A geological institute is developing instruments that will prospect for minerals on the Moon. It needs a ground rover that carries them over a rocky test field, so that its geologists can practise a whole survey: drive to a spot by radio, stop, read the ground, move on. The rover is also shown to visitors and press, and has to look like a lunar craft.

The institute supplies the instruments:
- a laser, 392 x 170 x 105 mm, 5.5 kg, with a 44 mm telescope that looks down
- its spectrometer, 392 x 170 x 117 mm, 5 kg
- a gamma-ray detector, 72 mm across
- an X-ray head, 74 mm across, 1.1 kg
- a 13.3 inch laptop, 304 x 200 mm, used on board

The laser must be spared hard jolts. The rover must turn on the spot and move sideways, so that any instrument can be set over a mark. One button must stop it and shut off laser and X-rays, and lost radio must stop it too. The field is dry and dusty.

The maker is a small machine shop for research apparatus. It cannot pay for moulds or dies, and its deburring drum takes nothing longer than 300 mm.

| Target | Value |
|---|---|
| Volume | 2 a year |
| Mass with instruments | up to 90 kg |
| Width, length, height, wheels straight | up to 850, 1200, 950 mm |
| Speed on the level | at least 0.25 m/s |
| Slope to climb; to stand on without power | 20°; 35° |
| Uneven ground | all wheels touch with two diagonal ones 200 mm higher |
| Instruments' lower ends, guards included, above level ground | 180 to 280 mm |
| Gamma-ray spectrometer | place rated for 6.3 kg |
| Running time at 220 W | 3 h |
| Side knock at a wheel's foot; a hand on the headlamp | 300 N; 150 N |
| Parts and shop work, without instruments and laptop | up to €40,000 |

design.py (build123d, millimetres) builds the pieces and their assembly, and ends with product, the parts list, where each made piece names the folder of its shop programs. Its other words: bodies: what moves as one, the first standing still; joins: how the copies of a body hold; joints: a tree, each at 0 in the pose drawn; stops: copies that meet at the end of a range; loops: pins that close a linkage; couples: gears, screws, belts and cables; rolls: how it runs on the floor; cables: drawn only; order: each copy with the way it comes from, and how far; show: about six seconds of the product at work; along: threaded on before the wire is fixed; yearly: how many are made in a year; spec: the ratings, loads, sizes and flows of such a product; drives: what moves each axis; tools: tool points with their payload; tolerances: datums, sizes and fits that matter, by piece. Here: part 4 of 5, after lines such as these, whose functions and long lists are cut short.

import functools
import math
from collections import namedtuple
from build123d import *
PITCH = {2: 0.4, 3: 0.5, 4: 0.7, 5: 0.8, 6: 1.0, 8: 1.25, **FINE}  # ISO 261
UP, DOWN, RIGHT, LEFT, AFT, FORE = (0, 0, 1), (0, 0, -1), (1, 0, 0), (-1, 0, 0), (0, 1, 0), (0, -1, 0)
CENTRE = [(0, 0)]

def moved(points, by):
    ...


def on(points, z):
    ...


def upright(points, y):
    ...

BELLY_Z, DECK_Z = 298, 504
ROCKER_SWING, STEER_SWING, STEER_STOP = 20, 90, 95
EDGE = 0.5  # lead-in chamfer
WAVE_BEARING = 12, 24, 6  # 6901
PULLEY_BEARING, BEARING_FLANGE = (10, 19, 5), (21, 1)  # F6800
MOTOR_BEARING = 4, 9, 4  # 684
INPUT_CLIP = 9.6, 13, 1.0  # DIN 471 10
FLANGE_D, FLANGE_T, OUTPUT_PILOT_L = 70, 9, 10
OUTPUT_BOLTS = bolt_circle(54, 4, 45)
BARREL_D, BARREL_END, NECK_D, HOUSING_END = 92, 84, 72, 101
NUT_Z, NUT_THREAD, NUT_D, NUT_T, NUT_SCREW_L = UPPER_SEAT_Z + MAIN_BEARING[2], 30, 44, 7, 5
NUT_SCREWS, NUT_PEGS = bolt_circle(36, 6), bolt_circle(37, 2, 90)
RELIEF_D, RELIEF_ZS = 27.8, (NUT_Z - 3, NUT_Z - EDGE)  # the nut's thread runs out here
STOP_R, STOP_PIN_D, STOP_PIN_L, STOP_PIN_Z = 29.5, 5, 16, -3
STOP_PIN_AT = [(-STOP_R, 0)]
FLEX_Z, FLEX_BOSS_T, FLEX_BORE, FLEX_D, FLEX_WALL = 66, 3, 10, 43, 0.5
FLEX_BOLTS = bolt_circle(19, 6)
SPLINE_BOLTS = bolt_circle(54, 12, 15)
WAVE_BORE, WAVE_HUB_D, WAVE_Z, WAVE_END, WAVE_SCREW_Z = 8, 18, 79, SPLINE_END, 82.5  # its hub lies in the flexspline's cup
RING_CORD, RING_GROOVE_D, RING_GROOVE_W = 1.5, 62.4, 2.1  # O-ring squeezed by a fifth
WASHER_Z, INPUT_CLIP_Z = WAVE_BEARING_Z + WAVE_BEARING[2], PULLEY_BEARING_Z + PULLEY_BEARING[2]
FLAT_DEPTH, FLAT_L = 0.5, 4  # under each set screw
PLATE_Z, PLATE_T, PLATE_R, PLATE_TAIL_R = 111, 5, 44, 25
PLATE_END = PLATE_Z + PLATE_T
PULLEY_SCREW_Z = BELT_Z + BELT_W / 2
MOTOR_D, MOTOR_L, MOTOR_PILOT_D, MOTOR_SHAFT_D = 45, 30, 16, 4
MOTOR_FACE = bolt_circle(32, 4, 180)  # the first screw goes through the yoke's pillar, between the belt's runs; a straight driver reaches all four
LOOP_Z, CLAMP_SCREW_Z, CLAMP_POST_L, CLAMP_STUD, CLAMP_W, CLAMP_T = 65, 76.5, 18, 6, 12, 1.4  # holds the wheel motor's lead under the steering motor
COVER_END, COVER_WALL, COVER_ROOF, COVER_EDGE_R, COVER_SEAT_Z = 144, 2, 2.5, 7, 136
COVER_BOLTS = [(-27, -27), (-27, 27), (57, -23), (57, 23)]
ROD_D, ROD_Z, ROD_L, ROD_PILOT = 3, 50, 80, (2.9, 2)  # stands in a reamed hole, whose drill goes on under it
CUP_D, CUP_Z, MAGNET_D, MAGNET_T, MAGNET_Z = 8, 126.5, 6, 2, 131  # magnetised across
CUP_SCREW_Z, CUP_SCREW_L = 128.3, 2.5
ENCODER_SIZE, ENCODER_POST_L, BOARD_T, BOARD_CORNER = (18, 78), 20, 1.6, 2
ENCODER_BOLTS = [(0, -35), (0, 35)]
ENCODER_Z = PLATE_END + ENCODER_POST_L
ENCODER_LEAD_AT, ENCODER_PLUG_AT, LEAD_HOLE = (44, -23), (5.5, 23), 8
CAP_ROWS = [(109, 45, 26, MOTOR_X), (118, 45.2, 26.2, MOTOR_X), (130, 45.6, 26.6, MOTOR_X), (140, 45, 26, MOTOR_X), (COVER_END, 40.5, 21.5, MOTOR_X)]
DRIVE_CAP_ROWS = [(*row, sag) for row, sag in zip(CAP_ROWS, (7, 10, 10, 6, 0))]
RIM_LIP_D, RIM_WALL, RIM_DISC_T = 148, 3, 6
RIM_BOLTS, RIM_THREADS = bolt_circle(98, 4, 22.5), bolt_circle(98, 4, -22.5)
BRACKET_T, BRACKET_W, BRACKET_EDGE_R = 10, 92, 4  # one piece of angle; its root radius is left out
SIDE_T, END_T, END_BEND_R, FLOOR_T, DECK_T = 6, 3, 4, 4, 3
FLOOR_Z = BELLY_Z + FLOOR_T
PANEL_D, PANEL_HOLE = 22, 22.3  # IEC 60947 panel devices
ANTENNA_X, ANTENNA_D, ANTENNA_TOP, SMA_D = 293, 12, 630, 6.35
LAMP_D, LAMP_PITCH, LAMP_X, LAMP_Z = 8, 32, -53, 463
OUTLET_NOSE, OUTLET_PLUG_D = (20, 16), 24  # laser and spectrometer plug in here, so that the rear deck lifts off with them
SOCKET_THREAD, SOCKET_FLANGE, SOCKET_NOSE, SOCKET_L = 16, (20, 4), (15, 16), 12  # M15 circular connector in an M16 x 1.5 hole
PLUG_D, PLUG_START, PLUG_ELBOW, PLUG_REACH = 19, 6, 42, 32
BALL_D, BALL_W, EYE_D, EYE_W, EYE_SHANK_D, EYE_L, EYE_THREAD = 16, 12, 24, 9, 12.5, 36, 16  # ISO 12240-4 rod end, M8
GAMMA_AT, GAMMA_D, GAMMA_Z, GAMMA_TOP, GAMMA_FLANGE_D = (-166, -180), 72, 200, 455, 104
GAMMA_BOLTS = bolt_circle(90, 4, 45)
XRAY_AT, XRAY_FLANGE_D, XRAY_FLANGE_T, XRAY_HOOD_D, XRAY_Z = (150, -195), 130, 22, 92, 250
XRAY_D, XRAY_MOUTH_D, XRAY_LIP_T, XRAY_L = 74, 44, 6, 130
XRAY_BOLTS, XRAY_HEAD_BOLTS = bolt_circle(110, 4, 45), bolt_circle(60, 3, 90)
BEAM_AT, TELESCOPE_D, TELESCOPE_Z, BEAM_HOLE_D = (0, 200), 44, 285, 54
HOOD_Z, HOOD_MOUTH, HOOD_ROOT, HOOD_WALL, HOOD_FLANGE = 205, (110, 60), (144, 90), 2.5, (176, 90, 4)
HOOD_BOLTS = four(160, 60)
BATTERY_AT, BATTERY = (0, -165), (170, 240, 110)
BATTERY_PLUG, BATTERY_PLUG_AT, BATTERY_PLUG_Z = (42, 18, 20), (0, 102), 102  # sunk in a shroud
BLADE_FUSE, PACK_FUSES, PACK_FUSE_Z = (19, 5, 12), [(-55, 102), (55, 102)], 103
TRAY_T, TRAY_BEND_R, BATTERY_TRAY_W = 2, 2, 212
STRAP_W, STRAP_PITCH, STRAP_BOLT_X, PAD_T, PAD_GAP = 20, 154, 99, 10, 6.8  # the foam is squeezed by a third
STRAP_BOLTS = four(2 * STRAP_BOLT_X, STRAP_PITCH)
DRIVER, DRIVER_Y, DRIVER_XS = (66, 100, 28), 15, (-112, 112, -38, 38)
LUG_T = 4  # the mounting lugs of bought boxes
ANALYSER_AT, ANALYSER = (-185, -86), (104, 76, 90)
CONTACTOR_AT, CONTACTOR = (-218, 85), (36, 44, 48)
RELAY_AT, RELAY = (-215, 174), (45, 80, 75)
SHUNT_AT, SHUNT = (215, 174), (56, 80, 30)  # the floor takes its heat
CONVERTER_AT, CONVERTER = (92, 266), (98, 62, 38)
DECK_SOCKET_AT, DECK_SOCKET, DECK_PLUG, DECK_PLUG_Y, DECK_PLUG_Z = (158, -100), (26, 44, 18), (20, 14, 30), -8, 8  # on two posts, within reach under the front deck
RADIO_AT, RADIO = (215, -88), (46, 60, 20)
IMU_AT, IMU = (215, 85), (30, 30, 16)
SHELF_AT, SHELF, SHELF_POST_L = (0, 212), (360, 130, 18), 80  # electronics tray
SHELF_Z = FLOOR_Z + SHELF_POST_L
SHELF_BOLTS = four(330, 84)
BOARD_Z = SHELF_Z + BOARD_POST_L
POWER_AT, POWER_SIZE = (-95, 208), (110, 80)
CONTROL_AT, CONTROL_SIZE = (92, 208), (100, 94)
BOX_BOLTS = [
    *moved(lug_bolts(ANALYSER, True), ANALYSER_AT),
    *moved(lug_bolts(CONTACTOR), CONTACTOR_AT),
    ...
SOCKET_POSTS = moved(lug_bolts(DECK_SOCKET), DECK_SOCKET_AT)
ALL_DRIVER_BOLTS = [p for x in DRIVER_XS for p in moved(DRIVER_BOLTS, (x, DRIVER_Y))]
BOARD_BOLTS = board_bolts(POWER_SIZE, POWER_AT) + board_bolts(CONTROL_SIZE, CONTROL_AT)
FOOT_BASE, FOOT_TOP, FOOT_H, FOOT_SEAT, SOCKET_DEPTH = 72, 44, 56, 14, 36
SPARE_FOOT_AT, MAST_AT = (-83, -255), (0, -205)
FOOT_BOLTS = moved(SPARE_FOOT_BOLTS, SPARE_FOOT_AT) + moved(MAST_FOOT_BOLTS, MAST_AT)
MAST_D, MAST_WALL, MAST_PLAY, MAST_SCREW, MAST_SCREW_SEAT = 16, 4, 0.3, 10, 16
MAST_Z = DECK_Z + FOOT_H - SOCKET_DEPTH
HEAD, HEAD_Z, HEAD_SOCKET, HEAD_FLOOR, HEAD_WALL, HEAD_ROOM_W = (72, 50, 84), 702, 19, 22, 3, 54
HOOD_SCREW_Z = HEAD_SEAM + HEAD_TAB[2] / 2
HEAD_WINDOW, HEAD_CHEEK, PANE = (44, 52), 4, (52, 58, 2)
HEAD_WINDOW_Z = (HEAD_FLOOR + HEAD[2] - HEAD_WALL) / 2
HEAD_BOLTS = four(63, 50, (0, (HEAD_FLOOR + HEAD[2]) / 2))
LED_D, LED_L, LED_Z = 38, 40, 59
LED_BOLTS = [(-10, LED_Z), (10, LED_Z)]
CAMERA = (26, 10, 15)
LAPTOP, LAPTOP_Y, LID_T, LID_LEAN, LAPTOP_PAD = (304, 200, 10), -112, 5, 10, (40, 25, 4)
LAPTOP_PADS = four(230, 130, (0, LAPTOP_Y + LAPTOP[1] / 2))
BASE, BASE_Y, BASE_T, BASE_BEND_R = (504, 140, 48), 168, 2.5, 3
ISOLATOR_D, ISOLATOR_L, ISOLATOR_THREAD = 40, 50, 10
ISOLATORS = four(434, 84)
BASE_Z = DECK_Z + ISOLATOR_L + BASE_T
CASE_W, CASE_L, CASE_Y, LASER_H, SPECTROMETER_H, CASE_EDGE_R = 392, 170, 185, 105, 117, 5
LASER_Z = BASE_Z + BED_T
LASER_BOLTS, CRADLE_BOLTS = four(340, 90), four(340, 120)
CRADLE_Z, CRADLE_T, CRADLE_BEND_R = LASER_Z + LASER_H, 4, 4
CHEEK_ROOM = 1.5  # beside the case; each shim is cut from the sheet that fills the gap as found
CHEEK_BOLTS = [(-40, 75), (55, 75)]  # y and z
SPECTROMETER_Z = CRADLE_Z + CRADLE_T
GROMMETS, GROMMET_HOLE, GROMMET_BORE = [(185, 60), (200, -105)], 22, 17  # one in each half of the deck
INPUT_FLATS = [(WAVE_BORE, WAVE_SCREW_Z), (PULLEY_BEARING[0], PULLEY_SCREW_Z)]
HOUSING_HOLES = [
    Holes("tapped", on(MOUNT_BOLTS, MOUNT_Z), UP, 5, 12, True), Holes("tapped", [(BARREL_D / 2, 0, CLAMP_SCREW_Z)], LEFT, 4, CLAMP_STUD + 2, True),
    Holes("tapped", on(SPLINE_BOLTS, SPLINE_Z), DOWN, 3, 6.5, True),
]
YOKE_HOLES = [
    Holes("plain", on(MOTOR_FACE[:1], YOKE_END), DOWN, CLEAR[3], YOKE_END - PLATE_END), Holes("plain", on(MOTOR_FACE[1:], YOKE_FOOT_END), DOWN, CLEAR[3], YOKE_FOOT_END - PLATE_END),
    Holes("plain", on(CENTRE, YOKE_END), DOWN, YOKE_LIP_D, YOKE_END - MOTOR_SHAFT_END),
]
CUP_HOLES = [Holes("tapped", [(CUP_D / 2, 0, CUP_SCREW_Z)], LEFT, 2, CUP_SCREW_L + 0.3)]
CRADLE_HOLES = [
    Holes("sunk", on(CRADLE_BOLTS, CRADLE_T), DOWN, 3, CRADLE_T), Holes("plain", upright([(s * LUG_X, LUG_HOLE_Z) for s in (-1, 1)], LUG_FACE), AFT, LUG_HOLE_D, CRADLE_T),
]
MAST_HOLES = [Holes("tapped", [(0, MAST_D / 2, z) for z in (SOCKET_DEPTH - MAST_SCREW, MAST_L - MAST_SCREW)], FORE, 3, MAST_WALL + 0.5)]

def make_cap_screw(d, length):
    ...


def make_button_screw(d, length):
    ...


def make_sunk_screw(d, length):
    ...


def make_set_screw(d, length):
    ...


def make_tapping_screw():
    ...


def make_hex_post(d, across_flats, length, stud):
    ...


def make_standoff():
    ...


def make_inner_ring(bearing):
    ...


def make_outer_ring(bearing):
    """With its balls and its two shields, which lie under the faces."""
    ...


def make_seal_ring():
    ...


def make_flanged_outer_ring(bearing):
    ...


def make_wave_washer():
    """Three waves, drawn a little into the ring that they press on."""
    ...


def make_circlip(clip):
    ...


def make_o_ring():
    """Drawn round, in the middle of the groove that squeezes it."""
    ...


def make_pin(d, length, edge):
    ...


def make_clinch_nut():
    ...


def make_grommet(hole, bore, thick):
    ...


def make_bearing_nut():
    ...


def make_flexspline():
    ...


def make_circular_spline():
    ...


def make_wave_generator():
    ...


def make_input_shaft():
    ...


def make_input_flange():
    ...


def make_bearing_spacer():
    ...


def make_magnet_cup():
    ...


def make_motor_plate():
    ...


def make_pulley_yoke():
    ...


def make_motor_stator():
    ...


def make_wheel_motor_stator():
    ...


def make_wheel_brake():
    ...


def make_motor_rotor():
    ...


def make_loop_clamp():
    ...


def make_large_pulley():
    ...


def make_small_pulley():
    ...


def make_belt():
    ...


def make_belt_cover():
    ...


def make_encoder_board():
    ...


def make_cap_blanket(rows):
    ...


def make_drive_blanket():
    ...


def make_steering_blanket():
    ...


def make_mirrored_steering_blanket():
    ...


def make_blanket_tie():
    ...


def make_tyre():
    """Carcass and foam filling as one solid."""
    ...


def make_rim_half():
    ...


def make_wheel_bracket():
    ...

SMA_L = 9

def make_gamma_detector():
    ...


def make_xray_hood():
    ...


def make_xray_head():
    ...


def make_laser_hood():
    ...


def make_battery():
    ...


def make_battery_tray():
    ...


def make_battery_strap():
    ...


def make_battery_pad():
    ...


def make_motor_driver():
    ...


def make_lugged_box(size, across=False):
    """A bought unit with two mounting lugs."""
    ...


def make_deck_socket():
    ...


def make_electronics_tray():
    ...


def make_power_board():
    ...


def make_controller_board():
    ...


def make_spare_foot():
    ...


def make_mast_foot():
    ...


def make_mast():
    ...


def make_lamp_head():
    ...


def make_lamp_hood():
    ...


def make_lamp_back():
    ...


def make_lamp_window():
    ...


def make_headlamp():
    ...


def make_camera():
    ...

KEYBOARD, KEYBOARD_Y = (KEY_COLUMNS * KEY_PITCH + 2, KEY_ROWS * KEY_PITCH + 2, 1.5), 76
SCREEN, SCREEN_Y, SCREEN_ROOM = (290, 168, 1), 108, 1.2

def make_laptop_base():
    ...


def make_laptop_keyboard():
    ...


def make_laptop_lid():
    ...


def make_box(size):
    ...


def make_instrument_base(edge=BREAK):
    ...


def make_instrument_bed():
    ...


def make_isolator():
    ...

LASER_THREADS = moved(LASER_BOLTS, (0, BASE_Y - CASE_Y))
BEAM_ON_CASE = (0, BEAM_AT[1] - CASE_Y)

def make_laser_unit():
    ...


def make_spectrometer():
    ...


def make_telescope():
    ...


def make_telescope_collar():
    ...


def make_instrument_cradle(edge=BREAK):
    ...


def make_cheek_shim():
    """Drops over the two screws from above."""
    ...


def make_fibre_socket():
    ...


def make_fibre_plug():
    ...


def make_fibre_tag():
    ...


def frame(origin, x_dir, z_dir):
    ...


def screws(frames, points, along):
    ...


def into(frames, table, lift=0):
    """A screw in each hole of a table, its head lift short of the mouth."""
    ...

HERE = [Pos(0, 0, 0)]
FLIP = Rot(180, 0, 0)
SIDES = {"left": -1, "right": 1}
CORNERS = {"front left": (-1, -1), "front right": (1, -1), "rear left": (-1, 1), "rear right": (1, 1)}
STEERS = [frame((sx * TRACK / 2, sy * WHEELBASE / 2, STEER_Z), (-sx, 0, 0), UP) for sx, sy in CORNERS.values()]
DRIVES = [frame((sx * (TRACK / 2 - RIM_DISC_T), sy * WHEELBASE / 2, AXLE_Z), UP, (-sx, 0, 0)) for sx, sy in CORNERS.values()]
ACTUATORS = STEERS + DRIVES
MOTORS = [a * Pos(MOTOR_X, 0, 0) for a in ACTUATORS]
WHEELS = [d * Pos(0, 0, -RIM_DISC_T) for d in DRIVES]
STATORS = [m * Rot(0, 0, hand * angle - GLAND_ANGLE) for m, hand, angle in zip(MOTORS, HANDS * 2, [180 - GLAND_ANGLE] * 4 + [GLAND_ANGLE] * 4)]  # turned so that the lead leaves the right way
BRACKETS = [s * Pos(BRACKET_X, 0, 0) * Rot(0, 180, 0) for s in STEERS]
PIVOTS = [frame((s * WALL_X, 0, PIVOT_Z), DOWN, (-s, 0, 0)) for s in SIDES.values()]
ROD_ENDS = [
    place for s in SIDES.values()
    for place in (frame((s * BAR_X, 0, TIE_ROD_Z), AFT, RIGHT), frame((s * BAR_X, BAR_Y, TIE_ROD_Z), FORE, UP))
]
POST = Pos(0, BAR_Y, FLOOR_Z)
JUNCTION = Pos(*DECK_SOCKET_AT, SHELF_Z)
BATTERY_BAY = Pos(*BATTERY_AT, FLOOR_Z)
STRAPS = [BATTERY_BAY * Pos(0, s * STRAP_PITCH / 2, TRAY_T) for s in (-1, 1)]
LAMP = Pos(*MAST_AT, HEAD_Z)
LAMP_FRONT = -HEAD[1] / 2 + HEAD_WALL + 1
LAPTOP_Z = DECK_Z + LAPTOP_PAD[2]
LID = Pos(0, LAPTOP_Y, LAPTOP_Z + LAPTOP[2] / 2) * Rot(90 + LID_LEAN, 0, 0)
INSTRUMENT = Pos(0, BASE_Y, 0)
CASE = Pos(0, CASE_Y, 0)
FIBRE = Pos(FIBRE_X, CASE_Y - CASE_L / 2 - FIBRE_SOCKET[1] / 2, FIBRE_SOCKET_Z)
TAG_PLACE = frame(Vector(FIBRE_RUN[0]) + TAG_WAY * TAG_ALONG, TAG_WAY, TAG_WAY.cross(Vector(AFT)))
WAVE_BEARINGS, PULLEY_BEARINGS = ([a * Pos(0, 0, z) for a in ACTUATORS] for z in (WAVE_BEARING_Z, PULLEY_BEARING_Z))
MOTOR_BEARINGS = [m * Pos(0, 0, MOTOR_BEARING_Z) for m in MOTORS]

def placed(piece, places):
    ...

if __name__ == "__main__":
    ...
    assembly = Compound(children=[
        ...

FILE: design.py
        *placed(make_seal_ring(), [a * Pos(0, 0, FLANGE_T) for a in ACTUATORS]),  # Seal ring
        *placed(make_bearing_spacer(), ACTUATORS),  # Bearing spacer
        *placed(make_bearing_nut(), ACTUATORS),  # Bearing nut
        *placed(make_set_screw(3, NUT_SCREW_L), screws(ACTUATORS, on(NUT_SCREWS, NUT_Z + NUT_SCREW_L), DOWN)),  # Nut set screw
        *placed(make_flexspline(), ACTUATORS),  # Flexspline
        *placed(make_cap_screw(5, 12), screws(ACTUATORS, on(FLEX_BOLTS, FLEX_Z + FLEX_BOSS_T), DOWN)),  # Flexspline screw
        *placed(make_circular_spline(), ACTUATORS),  # Circular spline
        *placed(make_wave_generator(), ACTUATORS),  # Wave generator
        *placed(make_input_shaft(), ACTUATORS),  # Input shaft
        *placed(make_set_screw(3, 5), [p for a in ACTUATORS for d, z in INPUT_FLATS for p in screws([a], [(FLAT_DEPTH - d / 2 - 5, 0, z)], RIGHT)]),  # Input set screw
        *placed(make_inner_ring(WAVE_BEARING), WAVE_BEARINGS),  # Lower input bearing inner
        *placed(make_outer_ring(WAVE_BEARING), WAVE_BEARINGS),  # Lower input bearing outer
        *placed(make_wave_washer(), [a * Pos(0, 0, WASHER_Z) for a in ACTUATORS]),  # Wave washer
        *placed(make_inner_ring(PULLEY_BEARING), PULLEY_BEARINGS),  # Input bearing inner
        *placed(make_flanged_outer_ring(PULLEY_BEARING), PULLEY_BEARINGS),  # Input bearing outer
        *placed(make_circlip(INPUT_CLIP), [a * Pos(0, 0, INPUT_CLIP_Z) for a in ACTUATORS]),  # Input circlip
        *placed(make_input_flange(), ACTUATORS),  # Input flange
        *placed(make_o_ring(), [a * Pos(0, 0, HOUSING_END - RING_GROOVE_W / 2) for a in ACTUATORS]),  # Flange O-ring
        *placed(make_motor_plate(), ACTUATORS),  # Motor plate
        *placed(make_cap_screw(3, 35), screws(ACTUATORS, on(SPLINE_BOLTS, PLATE_END), DOWN)),  # Gear screw
        *placed(make_motor_stator(), STATORS[:4]),  # Motor stator
        *placed(make_motor_rotor(), MOTORS[:4]),  # Motor rotor
        *placed(make_wheel_motor_stator(), STATORS[4:]),  # Wheel motor stator
        *placed(make_motor_rotor(), MOTORS[4:]),  # Wheel motor rotor
        *placed(make_wheel_brake(), STATORS[4:]),  # Wheel brake
        *placed(make_pulley_yoke(), MOTORS),  # Pulley yoke
        *placed(make_inner_ring(MOTOR_BEARING), MOTOR_BEARINGS),  # Yoke bearing inner
        *placed(make_outer_ring(MOTOR_BEARING), MOTOR_BEARINGS),  # Yoke bearing outer
        *placed(make_cap_screw(3, 30), into(MOTORS, YOKE_HOLES[:1])),  # Yoke screw
        *placed(make_cap_screw(3, 12), into(MOTORS, YOKE_HOLES[1:2])),  # Motor screw
        *placed(make_hex_post(4, 7, CLAMP_POST_L, CLAMP_STUD), [s * frame((BARREL_D / 2, 0, CLAMP_SCREW_Z), AFT, RIGHT) for s in STEERS]),  # Clamp post
        *placed(make_loop_clamp(), STEERS),  # Loop clamp
        *placed(make_button_screw(4, 8), into(STEERS, HOUSING_HOLES[1:2], CLAMP_POST_L + CLAMP_T)),  # Clamp screw
        *placed(make_grommet(LEAD_HOLE, 3, PLATE_T), [s * Pos(*ENCODER_LEAD_AT, PLATE_END) for s in STEERS]),  # Plate grommet
        *placed(make_grommet(LEAD_HOLE, 0, PLATE_T), [d * Pos(*ENCODER_LEAD_AT, PLATE_END) for d in DRIVES]),  # Blind grommet
        *placed(make_large_pulley(), ACTUATORS),  # Large pulley
        *placed(make_small_pulley(), MOTORS),  # Small pulley
        *placed(make_set_screw(3, 5), screws(MOTORS, [(MOTOR_SHAFT_D / 2 - FLAT_DEPTH + 5, 0, PULLEY_SCREW_Z)], LEFT)),  # Motor set screw
        *placed(make_belt(), ACTUATORS),  # Timing belt
        *placed(make_belt_cover(), ACTUATORS),  # Belt cover
        *placed(make_cap_screw(3, 25), screws(ACTUATORS, on(COVER_BOLTS, COVER_SEAT_Z), DOWN)),  # Cover screw
        *placed(make_cap_blanket(CAP_ROWS), STEERS),  # Cap blanket
        *placed(make_cap_blanket(DRIVE_CAP_ROWS), DRIVES),  # Drive cap blanket
        *placed(make_blanket_tie(), ACTUATORS),  # Blanket tie
        *placed(make_drive_blanket(), DRIVES),  # Drive blanket
        *placed(make_steering_blanket(), STEERS[::3]),  # Steering blanket
        *placed(make_mirrored_steering_blanket(), STEERS[1:3]),  # Mirrored steering blanket
        # steering stops and encoders
        *placed(make_pin(STOP_PIN_D, STOP_PIN_L, EDGE), [s * Pos(*STOP_PIN_AT[0], STOP_PIN_Z) for s in STEERS]),  # Stop pin
        *placed(make_pin(ROD_D, ROD_L, 0.3), [s * Pos(0, 0, ROD_Z) for s in STEERS]),  # Encoder rod
        *placed(make_magnet_cup(), STEERS),  # Magnet cup
        *placed(make_set_screw(2, CUP_SCREW_L), into(STEERS, CUP_HOLES)),  # Cup set screw
        *placed(make_pin(MAGNET_D, MAGNET_T, 0.15), [s * Pos(0, 0, MAGNET_Z) for s in STEERS]),  # Encoder magnet
        *placed(make_hex_post(3, 5.5, ENCODER_POST_L, PLATE_T), [s * Pos(*p, PLATE_END) for s in STEERS for p in ENCODER_BOLTS]),  # Encoder post
        *placed(make_encoder_board(), [s * Pos(0, 0, ENCODER_Z + BOARD_T) * FLIP for s in STEERS]),  # Encoder board
        *placed(make_button_screw(3, 6), screws(STEERS, on(ENCODER_BOLTS, ENCODER_Z + BOARD_T), DOWN)),  # Encoder screw
        # brackets and wheels
        *placed(make_wheel_bracket(), BRACKETS),  # Wheel bracket
        *placed(make_button_screw(5, 18), screws(STEERS, on(OUTPUT_BOLTS, -BRACKET_T), UP)),  # Steering flange screw
        *placed(make_rim_half(), [w * turn_over for w in WHEELS for turn_over in (HERE[0], FLIP)]),  # Rim half
        *placed(make_tyre(), [w * FLIP for w in WHEELS]),  # Tyre
        *placed(make_cap_screw(5, 12), screws(WHEELS, on(RIM_THREADS, -RIM_DISC_T), UP)),  # Rim screw
        *placed(make_cap_screw(5, 20), screws(WHEELS, on(OUTPUT_BOLTS, -RIM_DISC_T), UP)),  # Wheel screw
        # instruments in the floor
        Pos(*GAMMA_AT, 0) * make_gamma_detector(),  # Gamma detector-1
        *placed(make_button_screw(4, 12), screws([Pos(*GAMMA_AT, 0)], on(GAMMA_BOLTS, BELLY_Z), UP)),  # Detector screw
        Pos(*ANALYSER_AT, FLOOR_Z) * make_lugged_box(ANALYSER, True),  # Gamma analyser-1
        Pos(*XRAY_AT, XRAY_Z) * make_xray_hood(),  # X-ray hood-1
        Pos(*XRAY_AT, XRAY_Z + XRAY_LIP_T) * make_xray_head(),  # X-ray head-1
        *placed(make_button_screw(4, 12), screws([Pos(*XRAY_AT, 0)], on(XRAY_HEAD_BOLTS, XRAY_Z), UP)),  # X-ray head screw
        *placed(make_button_screw(4, 12), screws([Pos(*XRAY_AT, 0)], on(XRAY_BOLTS, FLOOR_Z), DOWN)),  # X-ray hood screw
        Pos(*BEAM_AT, HOOD_Z) * make_laser_hood(),  # Laser hood-1
        *placed(make_button_screw(4, 8), screws([Pos(*BEAM_AT, 0)], on(HOOD_BOLTS, BELLY_Z - HOOD_FLANGE[2]), UP)),  # Laser hood screw
        # supply and control
        BATTERY_BAY * make_battery_tray(),  # Battery tray-1
        BATTERY_BAY * Pos(0, 0, TRAY_T) * make_battery(),  # Battery-1
        BATTERY_BAY * Pos(*BATTERY_PLUG_AT, TRAY_T + BATTERY_PLUG_Z) * make_box(BATTERY_PLUG),  # Battery plug-1
        BATTERY_BAY * Pos(*PACK_FUSES[0], TRAY_T + PACK_FUSE_Z) * make_box(BLADE_FUSE),  # Pack fuse-1
        BATTERY_BAY * Pos(*PACK_FUSES[1], TRAY_T + PACK_FUSE_Z) * make_box(BLADE_FUSE),  # Charge fuse-1
        *placed(make_battery_strap(), STRAPS),  # Battery strap
        *placed(make_battery_pad(), [s * Pos(0, 0, BATTERY[2] + PAD_GAP - PAD_T) for s in STRAPS]),  # Battery pad
        *placed(make_button_screw(4, 8), screws([BATTERY_BAY], on(STRAP_BOLTS, 2 * TRAY_T), DOWN)),  # Strap screw
        *placed(make_motor_driver(), [Pos(x, DRIVER_Y, FLOOR_Z) for x in DRIVER_XS]),  # Motor driver
        *placed(make_cap_screw(3, 8), screws(HERE, on(ALL_DRIVER_BOLTS, FLOOR_Z + LUG_T), DOWN)),  # Driver screw
        Pos(*CONTACTOR_AT, FLOOR_Z) * make_lugged_box(CONTACTOR),  # Contactor-1
        Pos(*RELAY_AT, FLOOR_Z) * make_lugged_box(RELAY),  # Safety relay-1
        Pos(*SHUNT_AT, FLOOR_Z) * make_lugged_box(SHUNT),  # Shunt regulator-1
        Pos(*CONVERTER_AT, FLOOR_Z) * make_lugged_box(CONVERTER, True),  # Voltage converter-1
        Pos(*RADIO_AT, FLOOR_Z) * make_lugged_box(RADIO, True),  # Radio modem-1
        Pos(*IMU_AT, FLOOR_Z) * make_lugged_box(IMU),  # Inertial unit-1
        *placed(make_cap_screw(4, 8), screws(HERE, on(BOX_BOLTS, FLOOR_Z + LUG_T), DOWN)),  # Lug screw, thread lock
        *placed(make_hex_post(4, 7, SHELF_POST_L, FLOOR_T), [Pos(*p, FLOOR_Z) for p in moved(SHELF_BOLTS, SHELF_AT)]),  # Tray post
        *placed(make_hex_post(4, 7, SHELF_POST_L, FLOOR_T), [Pos(*p, FLOOR_Z) for p in SOCKET_POSTS]),  # Socket post
        JUNCTION * make_deck_socket(),  # Deck socket-1
        *placed(make_cap_screw(4, 10), screws(HERE, on(SOCKET_POSTS, SHELF_Z + LUG_T), DOWN)),  # Deck socket screw
        JUNCTION * Pos(0, DECK_PLUG_Y, DECK_PLUG_Z) * make_box(DECK_PLUG),  # Deck plug-1
        Pos(*SHELF_AT, SHELF_Z) * make_electronics_tray(),  # Electronics tray-1
        *placed(make_button_screw(4, 8), screws([Pos(*SHELF_AT, SHELF_Z)], on(SHELF_BOLTS, TRAY_T), DOWN)),  # Tray screw
        *placed(make_standoff(), [Pos(*p, SHELF_Z) for p in BOARD_BOLTS]),  # Board standoff
        Pos(*POWER_AT, BOARD_Z) * make_power_board(),  # Power board-1
        Pos(*CONTROL_AT, BOARD_Z) * make_controller_board(),  # Controller board-1
        *placed(make_cap_screw(3, 8), screws(HERE, on(BOARD_BOLTS, BOARD_Z + BOARD_T), DOWN)),  # Board screw
        # mast
        *placed(make_clinch_nut(), screws(HERE, on(FOOT_BOLTS, DECK_Z - DECK_T), UP)),  # Deck nut
        Pos(*SPARE_FOOT_AT, DECK_Z) * make_spare_foot(),  # Spare mast foot-1
        Pos(*MAST_AT, DECK_Z) * make_mast_foot(),  # Mast foot-1
        *placed(make_cap_screw(4, 20), screws(HERE, on(FOOT_BOLTS, DECK_Z + FOOT_SEAT), DOWN)),  # Mast foot screw
        Pos(*MAST_AT, MAST_Z) * make_mast(),  # Mast-1
        *placed(make_cap_screw(3, 12), into([Pos(*MAST_AT, MAST_Z)], MAST_HOLES, MAST_SCREW_SEAT - MAST_D / 2)),  # Mast screw
        LAMP * make_lamp_head(),  # Lamp head-1
        LAMP * make_lamp_hood(),  # Lamp hood-1

        *placed(make_tapping_screw(), [p for s in (-1, 1) for p in screws([LAMP], [(s * HEAD[0] / 2, 0, HOOD_SCREW_Z)], (-s, 0, 0))]),  # Lamp hood screw
        LAMP * frame((0, LAMP_FRONT, HEAD_WINDOW_Z), RIGHT, AFT) * make_lamp_window(),  # Lamp window-1
        LAMP * Pos(0, LAMP_FRONT + PANE[2] + 2.5 + CAMERA[1] / 2, HEAD_FLOOR) * make_camera(),  # Camera-1
        LAMP * Pos(0, HEAD[1] / 2, 0) * make_lamp_back(),  # Lamp back-1
        LAMP * frame((0, HEAD[1] / 2, LED_Z), RIGHT, FORE) * make_headlamp(),  # Headlamp-1
        *placed(make_cap_screw(3, 8), screws([LAMP], upright(LED_BOLTS, HEAD[1] / 2 + HEAD_WALL), FORE)),  # Headlamp screw
        *placed(make_tapping_screw(), screws([LAMP], upright(HEAD_BOLTS, HEAD[1] / 2 + HEAD_WALL), FORE)),  # Lamp back screw
        # laptop
        *placed(make_box(LAPTOP_PAD), [Pos(*p, DECK_Z) for p in LAPTOP_PADS]),  # Laptop pad
        Pos(0, LAPTOP_Y, LAPTOP_Z) * make_laptop_base(),  # Laptop base-1
        Pos(0, LAPTOP_Y + KEYBOARD_Y, LAPTOP_Z + LAPTOP[2] - KEYBOARD[2]) * make_laptop_keyboard(),  # Laptop keyboard-1
        LID * make_laptop_lid(),  # Laptop lid-1
        LID * Pos(0, SCREEN_Y, 0) * make_box(SCREEN),  # Laptop screen-1
        *placed(make_grommet(GROMMET_HOLE, GROMMET_BORE, DECK_T), [Pos(*p, DECK_Z) for p in GROMMETS]),  # Deck grommet
        # laser spectrometer
        *placed(make_isolator(), [INSTRUMENT * Pos(*p, DECK_Z) for p in ISOLATORS]),  # Isolator
        *placed(make_button_screw(8, 12), screws([INSTRUMENT], on(ISOLATORS, DECK_Z - DECK_T), UP)),  # Isolator screw
        INSTRUMENT * Pos(0, 0, BASE_Z) * make_instrument_base(),  # Instrument base-1
        INSTRUMENT * Pos(0, 0, BASE_Z) * make_instrument_bed(),  # Instrument bed-1
        *placed(make_button_screw(8, 16), screws([INSTRUMENT], on(ISOLATORS, LASER_Z), DOWN)),  # Bed screw
        CASE * Pos(0, 0, LASER_Z) * make_laser_unit(),  # Laser unit-1
        *placed(make_cap_screw(5, 16), screws([INSTRUMENT], on(LASER_BOLTS, BASE_Z - BASE_T), UP)),  # Laser screw
        Pos(*BEAM_AT, LASER_Z) * make_telescope(),  # Laser telescope-1
        *placed(make_telescope_collar(), [Pos(*BEAM_AT, z) for z in (FLOOR_Z, DECK_Z - DECK_T - PAD_T)]),  # Telescope collar
        CASE * Pos(0, 0, CRADLE_Z) * make_instrument_cradle(),  # Instrument cradle-1
        *placed(make_sunk_screw(3, 10), into([CASE * Pos(0, 0, CRADLE_Z)], CRADLE_HOLES[:1])),  # Cradle screw
        CASE * Pos(0, 0, SPECTROMETER_Z) * make_spectrometer(),  # Spectrometer-1
        *placed(make_cheek_shim(), [CASE * frame((s * (CASE_W + CHEEK_ROOM) / 2 - CHEEK_ROOM / 2, 0, CRADLE_Z), AFT, RIGHT) for s in (-1, 1)]),  # Cheek shim
        *placed(make_button_screw(4, 12), [p for s in (-1, 1) for p in screws([CASE], [(s * (CASE_W / 2 + CHEEK_ROOM + CRADLE_T), y, CRADLE_Z + z) for y, z in CHEEK_BOLTS], (-s, 0, 0))]),  # Cheek screw
        FIBRE * make_fibre_socket(),  # Fibre socket-1
        FIBRE * make_fibre_plug(),  # Fibre plug-1
        TAG_PLACE * make_fibre_tag(),  # Fibre tag-1
    ])


# ================================================================ pieces
ALU, STRONG_ALU, SHEET_ALU, STAINLESS = "aluminium 6061-T6", "aluminium 7075-T6", "aluminium 5052-H32", "stainless steel 303"
MADE = {  # material, finish
    "Floor": (ALU, "aluminium"), "Front deck": (ALU, "aluminium"), "Rear deck": (ALU, "aluminium"), "Seam strip": (ALU, "aluminium"), "Frame ring": (ALU, "aluminium"),
    "Left side plate": (ALU, "aluminium"), "Right side plate": (ALU, "aluminium"), "Nose panel": (SHEET_ALU, "aluminium"), "Tail panel": (SHEET_ALU, "aluminium"),
    "Nose blanket": ("PET", "gold"), "Tail blanket": ("PET", "gold"), "Left blanket": ("PET", "gold"), "Right blanket": ("PET", "gold"),
    "Front deck blanket": ("PET", "gold"), "Rear deck blanket": ("PET", "gold"),
    "Pivot housing": (ALU, "aluminium"), "Pivot shaft": (STAINLESS, "stainless steel"), "Differential lever": (ALU, "aluminium"),
    "Bar post": (STAINLESS, "stainless steel"), "Differential bar": (ALU, "aluminium"), "Bearing retainer": (ALU, "aluminium"),
    "Rocker hub": (ALU, "aluminium"), "Hub cover": (SHEET_ALU, "aluminium"), "Rocker arm": (ALU, "black anodised aluminium"),
    "Arm foot": (ALU, "black anodised aluminium"), "Steering mount": (STRONG_ALU, "black anodised aluminium"), "Buffer post": (ALU, "aluminium"),
    "Actuator housing": (ALU, "aluminium"), "Output shaft": (STRONG_ALU, "aluminium"), "Input shaft": (STAINLESS, "stainless steel"),
    "Input flange": (ALU, "aluminium"), "Motor plate": (ALU, "aluminium"), "Pulley yoke": (ALU, "aluminium"), "Belt cover": ("PA12", "grey plastic"),
    "Cap blanket": ("fabric", "gold"), "Drive cap blanket": ("fabric", "gold"), "Drive blanket": ("fabric", "gold"),
    "Steering blanket": ("fabric", "gold"), "Mirrored steering blanket": ("fabric", "gold"),
    "Magnet cup": ("brass C360", "brass"), "Encoder board": ("FR4", "green plastic"),
    "Bearing spacer": (STAINLESS, "stainless steel"), "Wheel bracket": (ALU, "aluminium"), "Rim half": (ALU, "aluminium"),
    "X-ray hood": (ALU, "aluminium"), "Laser hood": ("PA12", "black plastic"), "Telescope collar": ("foam", "black rubber"),
    "Battery tray": (SHEET_ALU, "aluminium"), "Battery strap": (SHEET_ALU, "aluminium"), "Battery pad": ("foam", "black rubber"),
    "Electronics tray": (SHEET_ALU, "aluminium"), "Power board": ("FR4", "green plastic"), "Controller board": ("FR4", "green plastic"),
    "Spare mast foot": ("PA12", "#26262c plastic"), "Mast foot": ("PA12", "#26262c plastic"), "Mast": (ALU, "aluminium"),
    "Lamp head": ("PA12", "#33353c plastic"), "Lamp hood": ("PA12", "#33353c plastic"), "Lamp back": ("PA12", "#33353c plastic"), "Lamp window": ("acrylic", "clear"),
    "Instrument base": (SHEET_ALU, "#6b6b68 paint"), "Instrument bed": (ALU, "#6b6b68 paint"), "Instrument cradle": (SHEET_ALU, "aluminium"),
    "Cheek shim": (SHEET_ALU, "aluminium"), "Bearing nut": (STAINLESS, "stainless steel"),
}
STANDARD = {  # all screws and nuts on metal are set with medium thread lock; those that name it come with a patch
    "ISO4762 M3x8": ["Retainer screw", "Driver screw", "Board screw", "Headlamp screw"], "ISO4762 M3x12": ["Motor screw", "Mast screw"],
    "ISO4762 M3x25": ["Cover screw"], "ISO4762 M3x30": ["Yoke screw"], "ISO4762 M3x35": ["Gear screw"], "ISO4762 M4x8": ["Lug screw, thread lock"], "ISO4762 M4x10": ["Deck socket screw"], "ISO4762 M4x20": ["Mast foot screw"],
    "ISO4762 M5x12": ["Flexspline screw", "Rim screw"], "ISO4762 M5x16": ["Laser screw"], "ISO4762 M5x20": ["Drive mount screw", "Wheel screw"],
    "ISO4762 M5x25": ["Lever screw"], "ISO4762 M5x30": ["Steering mount screw"], "ISO4762 M6x12": ["Hub screw"], "ISO4762 M6x35": ["Foot screw"],
    "ISO7380 M3x6": ["Encoder screw"], "ISO7380 M3x8": ["Hub cover screw"], "ISO7380 M4x8": ["Laser hood screw", "Strap screw", "Tray screw", "Clamp screw", "Seam screw, thread lock"],
    "ISO7380 M4x10": ["Fuse block screw"], "ISO7380 M4x12": ["Cheek screw", "Floor screw", "Deck screw, thread lock", "Detector screw", "X-ray head screw", "X-ray hood screw"],
    "ISO7380 M5x18": ["Arm screw, thread lock", "Steering flange screw"], "ISO7380 M6x30": ["Buffer screw"],
    "ISO7380 M8x12": ["Isolator screw"], "ISO7380 M8x16": ["Bed screw"],
    "ISO7380 M8x25": ["Rod end screw"],  # on the levers, its low head swings past the outer drivers
    "ISO10642 M3x8": ["End screw"], "ISO10642 M3x10": ["Cradle screw"], "ISO10642 M4x12": ["Side screw"],
    "ISO10642 M5x10": ["Bar post screw"], "ISO10642 M5x16": ["Pivot housing screw"],
    "ISO4026 M2x2.5": ["Cup set screw"], "ISO4026 M3x5": ["Nut set screw", "Input set screw", "Motor set screw"], "TAPPING 2.9x9.5": ["Lamp back screw", "Lamp hood screw"],
    "ROD M8x80": ["Tie rod"], "ISO4035 M8": ["Tie rod nut"], "ISO4035 M8x0.75": ["Lamp nut"], "CLINCH M4": ["Deck nut", "Tail nut"], "STANDOFF M3x10": ["Board standoff"],
    "BEARING 6901": ["Bar bearing inner", "Bar bearing outer"], "BEARING 684": ["Yoke bearing inner", "Yoke bearing outer"], "ISO2338 6x20": ["Foot dowel"],
    "ORING 60x1.5": ["Flange O-ring"], "MAGNET 6x2": ["Encoder magnet"],
}


def thread(d, points, along, depth, male=False, pitch=None):
    return [{"male": male, "d": d, "pitch": pitch or PITCH[d], "from": list(p), "to": list(Vector(p) + Vector(along) * depth)} for p in points]


def bought(name, material, finish, grams, *threads, **more):
    return {"bought": name, "material": material, "finish": finish, "grams": grams, **({"threads": sum(threads, [])} if threads else {}), **more}


GEAR_SET = "strain wave gear set, size 17, 100:1, with Oldham coupling"
MOTOR = "flat brushless motor 45 mm, 24 V 70 W, 0.13 N m at 4860 rpm, with Hall sensors, 1024-line encoder and lead"
WHEEL_MOTOR = f"{MOTOR}, and spring-applied brake 0.14 N m, released by 24 V 3 W"
CHARGING_NAME = "charging socket with dust cap, three sunk female contacts, 29.4 V 8 A"
ROD_END, LAPTOP_NAME = "rod end M8, ISO 12240-4", "13.3 inch laptop computer with its own battery"
STOP_NAME, FIBRE_NAME = "emergency stop button 22 mm, latching, two normally closed contacts, 24 V 3 A", "heavy-duty fibre connector with locking levers"
PANEL_THREAD = thread(PANEL_D, on(CENTRE, 0), DOWN, 18, True, 1.0)
BLOCK_NAME = "panel blade fuse block 58 V, six ways, with two feeds, a minus bus and a rubber cover"
POST_SPACER = bought("hexagon spacer M4 x 80, male and female", "brass", "nickel", 27, thread(4, on(CENTRE, 0), DOWN, FLOOR_T, True), thread(4, on(CENTRE, SHELF_POST_L), DOWN, 10))


def motor_socket(coding):
    return bought(
        f"M15 circular panel socket with lead, coding {coding}, 3 poles 14 A and 12 poles 3.6 A, IP67", "zinc", "nickel", 18,
        thread(SOCKET_THREAD, on(CENTRE, 0), DOWN, SOCKET_L, True), thread(SOCKET_NOSE[0], on(CENTRE, SOCKET_NOSE[1]), DOWN, SOCKET_NOSE[1] - SOCKET_FLANGE[1], True, 1.0),
    )


def motor_plug(coding):
    return bought(
        f"M15 circular angled plug, coding {coding}, 3 poles 14 A and 12 poles 3.6 A, IP67", "zinc", "black plastic", 40,
        thread(SOCKET_NOSE[0], on(CENTRE, PLUG_START), UP, SOCKET_NOSE[1] - PLUG_START, pitch=1.0),
    )


BOUGHT = {
    "Main bearing inner": bought("cone of taper roller bearing 32906, 30 x 47 x 12, greased", "steel", "steel", 48),
    "Main bearing outer": bought("cup of taper roller bearing 32906, 30 x 47 x 12", "steel", "steel", 26),
    "Seal ring": bought("inner ring 30 x 35 x 13, 60 HRC, plunge ground and chamfered for a shaft seal", "bearing steel 100Cr6", "steel", 25),
    "Pivot bearing inner": bought("ball bearing 6906-2RS C3, 30 x 47 x 9", "steel", "steel", 14),
    "Pivot bearing outer": bought("ball bearing 6906-2RS C3, 30 x 47 x 9", "steel", "steel", 34),
    "Input bearing inner": bought("flanged ball bearing F6800-2Z C3, 10 x 19 x 5", "steel", "steel", 1.6),
    "Input bearing outer": bought("flanged ball bearing F6800-2Z C3, 10 x 19 x 5", "steel", "steel", 4.3),
    "Lower input bearing inner": bought("ball bearing 6901-2Z, 12 x 24 x 6", "steel", "steel", 3),
    "Lower input bearing outer": bought("ball bearing 6901-2Z, 12 x 24 x 6", "steel", "steel", 8),
    "Wave washer": bought("wave spring washer for a 24 mm bearing, free height 3.6, 67 N at 1.6", "spring steel", "steel", 0.3, flexible=True),
    "Input circlip": bought("circlip DIN 471 10 x 1", "spring steel", "blackened steel", 0.3, flexible=True),
    "Pivot circlip": bought("circlip DIN 471 30 x 1.5", "spring steel", "blackened steel", 3, flexible=True),
    "Bar circlip": bought("circlip DIN 471 12 x 1", "spring steel", "blackened steel", 0.5, flexible=True),
    "Lip seal": bought("shaft seal with dust lip, DIN 3760 AS 35 x 47 x 7, NBR", "rubber NBR", "black rubber", 8),
    "Flexspline": bought(GEAR_SET, "steel", "steel", 35),
    "Circular spline": bought(GEAR_SET, "steel", "steel", 65),
    "Wave generator": bought(GEAR_SET, "steel", "steel", 55, thread(3, [(-WAVE_HUB_D / 2, 0, WAVE_SCREW_Z)], RIGHT, 5)),
    "Motor stator": bought(MOTOR, "aluminium", "black anodised aluminium", 105, thread(3, on(MOTOR_FACE, PLATE_Z), DOWN, 6.5)),
    "Motor rotor": bought(MOTOR, "steel", "steel", 55),
    "Wheel motor stator": bought(WHEEL_MOTOR, "aluminium", "black anodised aluminium", 105, thread(3, on(MOTOR_FACE, PLATE_Z), DOWN, 6.5)),
    "Wheel motor rotor": bought(WHEEL_MOTOR, "steel", "steel", 55),
    "Wheel brake": bought(WHEEL_MOTOR, "steel", "black anodised aluminium", 130),
    "Motor socket": motor_socket(1), "Motor plug": motor_plug(1), "Wheel motor socket": motor_socket(2), "Wheel motor plug": motor_plug(2),
    "Loop clamp": bought("P-clip for a 10 mm cable", "PA6", "black plastic", 2),
    "Clamp post": bought("hexagon spacer M4 x 18, male and female", "brass", "nickel", 6, thread(4, on(CENTRE, 0), DOWN, CLAMP_STUD, True), thread(4, on(CENTRE, CLAMP_POST_L), DOWN, 10)),
    "Arm tie": bought("cable tie 3.6 x 200", "PA6", "black plastic", 1, flexible=True),
    "Large pulley": bought("timing pulley HTD 3M, 48 teeth, bore 10, without hub", "aluminium", "aluminium", 31, thread(3, [(-PULLEY_BEARING[0] / 2, 0, PULLEY_SCREW_Z)], LEFT, 16)),
    "Small pulley": bought("timing pulley HTD 3M, 20 teeth, bore 4, without hub", "aluminium", "aluminium", 6, thread(3, [(MOTOR_SHAFT_D / 2, 0, PULLEY_SCREW_Z)], RIGHT, 6)),
    "Timing belt": bought("timing belt HTD 246-3M-6, 3 mm pitch", "rubber CR", "black rubber", 4),
    "Blanket tie": bought("cable tie 3.6 x 370", "PA6", "black plastic", 2, flexible=True),
    "Stop pin": bought("hardened dowel pin ISO 8734 5 x 16", "steel", "steel", 2.5),
    "Encoder rod": bought("ground stainless rod 3 x 80", "stainless steel", "stainless steel", 4.5),
    "Encoder post": bought("hexagon spacer M3 x 20, male and female", "brass", "nickel", 4, thread(3, on(CENTRE, 0), DOWN, PLATE_T, True), thread(3, on(CENTRE, ENCODER_POST_L), DOWN, 7.5)),
    "Tray post": POST_SPACER, "Socket post": POST_SPACER,
    "Tyre": bought("tyre 11x4.00-5, chevron tread, foam filled", "rubber NR", "#151517 rubber", 1800),
    "Lever key": bought("parallel key DIN 6885 A 6 x 6 x 12", "steel", "steel", 3),
    "Rod end": bought(ROD_END, "steel", "zinc steel", 32, thread(8, [(EYE_L, 0, 0)], LEFT, EYE_THREAD)),
    "Rod end ball": bought(ROD_END, "steel", "steel", 10),
    "Rocker buffer": bought("rubber tube 14 x 20, cut 22 long", "rubber EPDM", "black rubber", 4),
    "Blue lamp": bought("panel LED lamp 8 mm, blue, 24 V 20 mA", "PC", "#2a55ff plastic", 5, thread(LAMP_D, on(CENTRE, 0), DOWN, 18, True, 0.75)),
    "Stop switch": bought(STOP_NAME, "PA6", "stainless steel", 30, PANEL_THREAD),
    "Stop button": bought(STOP_NAME, "PA6", "#a81c28 plastic", 8),
    "Main switch": bought("rotary battery switch 22 mm, 48 V 40 A", "PA6", "black plastic", 45, PANEL_THREAD),
    "Fuse holder": bought("panel fuse holder 10 x 38 with fuse 30 A", "PA6", "black plastic", 35, PANEL_THREAD),
    "Key switch": bought("key switch 22 mm: off, on with two contacts, and a spring-return start contact, 24 V 3 A", "zinc", "nickel", 50, PANEL_THREAD),
    "Charging socket": bought(CHARGING_NAME, "zinc", "nickel", 35, PANEL_THREAD),
    "Socket cap": bought(CHARGING_NAME, "rubber EPDM", "black rubber", 3),
    "Warning lamp": bought("panel warning lamp 22 mm, amber LED with sounder, 12 to 24 V 40 mA", "PC", "#e89a14 plastic", 25, PANEL_THREAD),
    "Instrument socket": bought(
        "circular panel socket 22 mm, keyed, 6 poles 5 A", "zinc", "nickel", 35, PANEL_THREAD, thread(OUTLET_NOSE[0], on(CENTRE, OUTLET_NOSE[1]), DOWN, OUTLET_NOSE[1] - 4, True, 1.0),
    ),
    "Instrument plug": bought(
        "circular angled plug, keyed, 6 poles 5 A", "zinc", "black plastic", 55, thread(OUTLET_NOSE[0], on(CENTRE, PLUG_START), UP, OUTLET_NOSE[1] - PLUG_START, pitch=1.0),
    ),
    "Deck socket": bought("surface socket, keyed and latched, 5 poles 3 A", "PA6", "grey plastic", 18),
    "Deck plug": bought("plug, keyed and latched, 5 poles 3 A", "PA6", "black plastic", 8),
    "Panel nut": bought("panel nut M22 x 1", "brass", "nickel", 9, thread(PANEL_D, on(CENTRE, 0), UP, 5, pitch=1.0)),
    "Antenna socket": bought("SMA bulkhead socket", "brass", "nickel", 5, thread(SMA_D, on(CENTRE, 0), DOWN, SIDE_T + 8, True, 0.706), thread(SMA_D, on(CENTRE, SMA_L), DOWN, SMA_L - 2, True, 0.706)),
    "Antenna nut": bought("SMA panel nut 1/4-36", "brass", "nickel", 0.4, thread(SMA_D, on(CENTRE, 0), UP, 2, pitch=0.706)),
    "Antenna": bought("rod antenna 2.4 GHz with SMA elbow", "TPE", "black plastic", 20, thread(SMA_D, on(CENTRE, 3), UP, SMA_L - 2, pitch=0.706)),
    "Gamma detector": bought("gamma-ray scintillation detector with photomultiplier", "copper", "#a85f22 paint", 3900, thread(4, on(GAMMA_BOLTS, FLOOR_Z), UP, 10)),
    "Gamma analyser": bought("pulse analyser and bias supply for the gamma-ray detector, 12 V 8 W", "aluminium", "aluminium", 600),
    "X-ray head": bought("X-ray fluorescence sensor head, 12 V 10 W", "aluminium", "dark grey paint", 1100, thread(4, on(XRAY_HEAD_BOLTS, 0), UP, 9)),
    "Battery": bought("lithium-ion battery 25.9 V 30 Ah with protection board, thermistor, handle, shrouded socket and two fuse holders", "ABS", "#23508c plastic", 5200),
    "Battery plug": bought("touch-proof battery plug, keyed and latched, 2 poles 50 A and 2 poles 10 A", "PC", "black plastic", 35),
    "Pack fuse": bought("blade fuse 58 V 40 A", "PA6", "#d87a1e plastic", 2),
    "Charge fuse": bought("blade fuse 58 V 10 A", "PA6", "#b02020 plastic", 2),
    "Voltage converter": bought("buck-boost DC converter, 18 to 36 V in, 24 V 150 W out", "aluminium", "black anodised aluminium", 300),
    "Motor driver": bought(
        "two-axis brushless servo driver, CAN, 12 to 48 V, 2 x 10 A, with safe torque off and a brake output that has a 24 V feed of its own", "aluminium", "dark grey paint", 210,
    ),
    "Contactor": bought("DC contactor 50 A with auxiliary contact, coil 24 V 3 W", "PBT", "black plastic", 150),
    "Fuse block": bought(BLOCK_NAME, "PA6", "grey plastic", 110),
    "Fuse cover": bought(BLOCK_NAME, "rubber EPDM", "black rubber", 13),
    "Driver fuse": bought("blade fuse 58 V 15 A", "PA6", "#2a6ad0 plastic", 2),
    "Auxiliary fuse": bought("blade fuse 58 V 10 A", "PA6", "#b02020 plastic", 2),
    "Safety relay": bought("two-channel safety relay, 24 V 2 W, with monitored start and three force-guided contacts 6 A", "PA6", "#d8c020 plastic", 200),
    "Shunt regulator": bought("shunt regulator with braking resistor, 30.5 V, 100 W", "aluminium", "black anodised aluminium", 220),
    "Radio modem": bought("radio modem 2.4 GHz, 5 V 1 W", "aluminium", "aluminium", 70),
    "Inertial unit": bought("inertial measuring unit, 5 V 0.3 W", "aluminium", "#c8641e paint", 25),
    "Camera": bought("USB camera module, 5 V 1 W", "ABS", "black plastic", 10),
    "Headlamp": bought("LED lamp module with heat sink, white, 24 V 3 W", "aluminium", "white plastic", 60, thread(3, on(moved(LED_BOLTS, (0, -LED_Z)), 0), UP, 8)),
    "Laptop pad": bought("self-adhesive hook-and-loop pad 40 x 25", "PA6", "black plastic", 2),
    "Laptop base": bought(LAPTOP_NAME, "aluminium", "#b9b8b2 paint", 620),
    "Laptop keyboard": bought(LAPTOP_NAME, "ABS", "dark grey plastic", 60),
    "Laptop lid": bought(LAPTOP_NAME, "aluminium", "#b9b8b2 paint", 170),
    "Laptop screen": bought(LAPTOP_NAME, "glass", "black plastic", 120),
    "Plate grommet": bought("rubber grommet for an 8 mm hole", "rubber EPDM", "black rubber", 0.6),
    "Blind grommet": bought("blind rubber grommet for an 8 mm hole", "rubber EPDM", "black rubber", 0.7),
    "Deck grommet": bought("rubber grommet for a 22 mm hole", "rubber EPDM", "black rubber", 3),
    "Isolator": bought(
        "rubber vibration mount 40 x 50, two M8 threads", "rubber NR", "black rubber", 110,
        thread(8, on(CENTRE, 0), UP, ISOLATOR_THREAD + 1), thread(8, on(CENTRE, ISOLATOR_L), DOWN, ISOLATOR_THREAD + 1),
    ),
    "Laser unit": bought(
        "pulsed laser of the breakdown spectrometer, 24 V 60 W", "aluminium", "#141416 paint", 5500,
        thread(5, on(LASER_THREADS, 0), UP, 12), thread(3, on(CRADLE_BOLTS, LASER_H), DOWN, 9), thread(42, on([BEAM_ON_CASE], 0), UP, 10, pitch=0.75),
    ),
    "Laser telescope": bought("focusing and collecting telescope, T2 thread", "aluminium", "black anodised aluminium", 600, thread(42, on(CENTRE, 0), UP, 8, True, 0.75)),
    "Spectrometer": bought(
        "echelle spectrometer, 24 V 15 W", "aluminium", "#1b1b1e paint", 5000,
        *[thread(4, [(s * CASE_W / 2, y, z - CRADLE_T) for y, z in CHEEK_BOLTS], (-s, 0, 0), 10) for s in (-1, 1)],
    ),
    "Fibre socket": bought(FIBRE_NAME, "zinc", "#4a4a4e paint", 130),
    "Fibre plug": bought(FIBRE_NAME, "zinc", "#38383b paint", 110),
    "Fibre tag": bought("self-adhesive flag label for a cable", "PET", "white plastic", 0.2),
}


def folder(name):
    return name.lower().replace(" ", "_").replace("-", "")


PIECES = {
    **{name: {"folder": folder(name), "material": material, "finish": finish} for name, (material, finish) in MADE.items()},
    **{name: {"bought": standard} for standard, names in STANDARD.items() for name in names},
    **BOUGHT,
}
PIECES["Output shaft"]["threads"] = thread(NUT_THREAD, on(CENTRE, FLEX_Z), DOWN, FLEX_Z - RELIEF_ZS[1], True)
PIECES["Bearing nut"]["threads"] = thread(NUT_THREAD, on(CENTRE, NUT_Z), UP, NUT_T)


# ================================================================ bodies, joints and drives
def nth(name, k, each=1):
    """The copies of a piece in the unit k (from 0), if every unit has so many."""
    return [f"{name}-{k * each + i + 1}" for i in range(each)]


def one(name, k=0):
    return nth(name, k)[0]


def spot(place, point=(0, 0, 0)):
    return [round(v, 3) for v in (place * Pos(*point)).position]


def way(place, along=UP):
    return [round(v, 6) for v in Vector(spot(place, Vector(along) * 1000)).sub(Vector(spot(place))).normalized()]


AXES = [f"{corner} steering" for corner in CORNERS] + [f"{corner} wheel" for corner in CORNERS]
ROCKERS = [f"{side} rocker" for side in SIDES]
CARRIERS = ROCKERS * 2 + AXES[:4]  # the body that bears each actuator
SLEEVES = ["Steering blanket-1", "Mirrored steering blanket-1", "Mirrored steering blanket-2", "Steering blanket-2", *nth("Drive blanket", 0, 4)]
CAPS = nth("Cap blanket", 0, 4) + nth("Drive cap blanket", 0, 4)
LEAD_GROMMETS = nth("Plate grommet", 0, 4) + nth("Blind grommet", 0, 4)
FUSES = nth("Driver fuse", 0, 4) + nth("Auxiliary fuse", 0, 2)
MOTOR_PARTS = [{"Motor stator": 1, "Motor rotor": 1}] * 4 + [{"Wheel motor stator": 1, "Wheel motor rotor": 1, "Wheel brake": 1}] * 4


def unit(k, counts):
    return [copy for name, each in counts.items() for copy in nth(name, k, each)]


BODIES = {"body": [], **{name: [] for name in ROCKERS + AXES}}
JOINTS, COUPLES, DRIVE_LIST, JOINS = [], [], [], []

for k, (side, pivot) in enumerate(zip(SIDES, PIVOTS)):
    BODIES[ROCKERS[k]] += unit(k, {"Pivot shaft": 1, "Lever key": 1, "Differential lever": 1, "Lever screw": 1, "Rocker hub": 1, "Hub screw": 4, "Hub cover": 1, "Hub cover screw": 4})
    BODIES[ROCKERS[k]] += [*nth("Pivot bearing inner", k, 2), one("Pivot circlip", k), one("Rod end ball", 2 * k), one("Rod end screw", k)]
    BODIES[f"{side} tie rod"] = unit(k, {"Rod end": 2, "Tie rod": 1, "Tie rod nut": 2})
    JOINTS += [
        {"name": ROCKERS[k], "type": "hinge", "on": "body", "moves": ROCKERS[k], "at": spot(pivot), "axis": RIGHT, "range": [-ROCKER_SWING, ROCKER_SWING], "holds_by": "load"},  # the ground sets it
        # the large angle is the rod end's turn about its own bore
        {"name": f"{side} tie rod", "type": "ball", "on": ROCKERS[k], "moves": f"{side} tie rod", "at": spot(ROD_ENDS[2 * k]), "axis": AFT, "range": {"tilt": [-4, 4], "lean": [-23, 23], "turn": [-4, 4]}},
    ]
    JOINS += [[outer, one("Pivot housing", k), how] for outer, how in zip(nth("Pivot bearing outer", k, 2), ("glue", "press"))]
    JOINS += [[inner, one("Pivot shaft", k), how] for inner, how in zip(nth("Pivot bearing inner", k, 2), ("press", "glue"))]
    JOINS += [[one("Pivot circlip", k), one("Pivot shaft", k), "snap"], [one("Differential lever", k), one("Pivot shaft", k), "clamp"]]
BODIES["differential bar"] = [
    "Differential bar-1", "Bearing retainer-1", *nth("Retainer screw", 0, 3), *nth("Bar bearing outer", 0, 2), "Rod end ball-2", "Rod end ball-4", *nth("Rod end screw", 1, 2),
]
JOINTS += [{"name": "differential bar", "type": "hinge", "on": "body", "moves": "differential bar", "at": spot(POST), "axis": UP, "range": [-8.6, 8.6]}]
LOOPS = [{"between": [f"{side} tie rod", "differential bar"], "type": "ball", "at": spot(ROD_ENDS[2 * k + 1]), "axis": UP} for k, side in enumerate(SIDES)]
STOPS = [
    {"joint": "left rocker", "at": -ROCKER_SWING, "between": ["Rocker arm-1", "Rocker buffer-2"]},
    {"joint": "left rocker", "at": ROCKER_SWING, "between": ["Rocker arm-3", "Rocker buffer-1"]},
    {"joint": "right rocker", "at": -ROCKER_SWING, "between": ["Rocker arm-2", "Rocker buffer-3"]},
    {"joint": "right rocker", "at": ROCKER_SWING, "between": ["Rocker arm-4", "Rocker buffer-4"]},
]

for k in range(4):
    BODIES[CARRIERS[k]] += unit(k, {
        "Rocker arm": 1, "Arm screw, thread lock": 8, "Arm foot": 1, "Foot dowel": 2, "Steering mount": 1, "Foot screw": 4, "Steering mount screw": 4, "Encoder post": 2, "Encoder board": 1, "Encoder screw": 2,
        "Arm tie": 2, "Clamp post": 1, "Loop clamp": 1, "Clamp screw": 1,
    })
    BODIES[AXES[k]] += unit(k, {
        "Stop pin": 1, "Encoder rod": 1, "Magnet cup": 1, "Cup set screw": 1, "Encoder magnet": 1, "Wheel bracket": 1, "Steering flange screw": 4, "Drive mount screw": 4,
    })
    BODIES[AXES[4 + k]] += unit(k, {"Rim half": 2, "Tyre": 1, "Rim screw": 4, "Wheel screw": 4})
    JOINS += [[one("Tyre", k), half, "press"] for half in nth("Rim half", k, 2)]  # each bead grips its seat
    JOINS += [
        [one("Stop pin", k), one("Output shaft", k), "press"], [one("Encoder rod", k), one("Output shaft", k), "glue"],
        [one("Encoder magnet", k), one("Magnet cup", k), "glue"], *[[tie, one("Rocker arm", k), "tie"] for tie in nth("Arm tie", k, 2)],
        [one("Rocker arm", k), one("Rocker hub", k % 2), "glue"], [one("Rocker arm", k), one("Arm foot", k), "glue"],
        *[[dowel, one("Arm foot", k), "press"] for dowel in nth("Foot dowel", k, 2)],
    ]
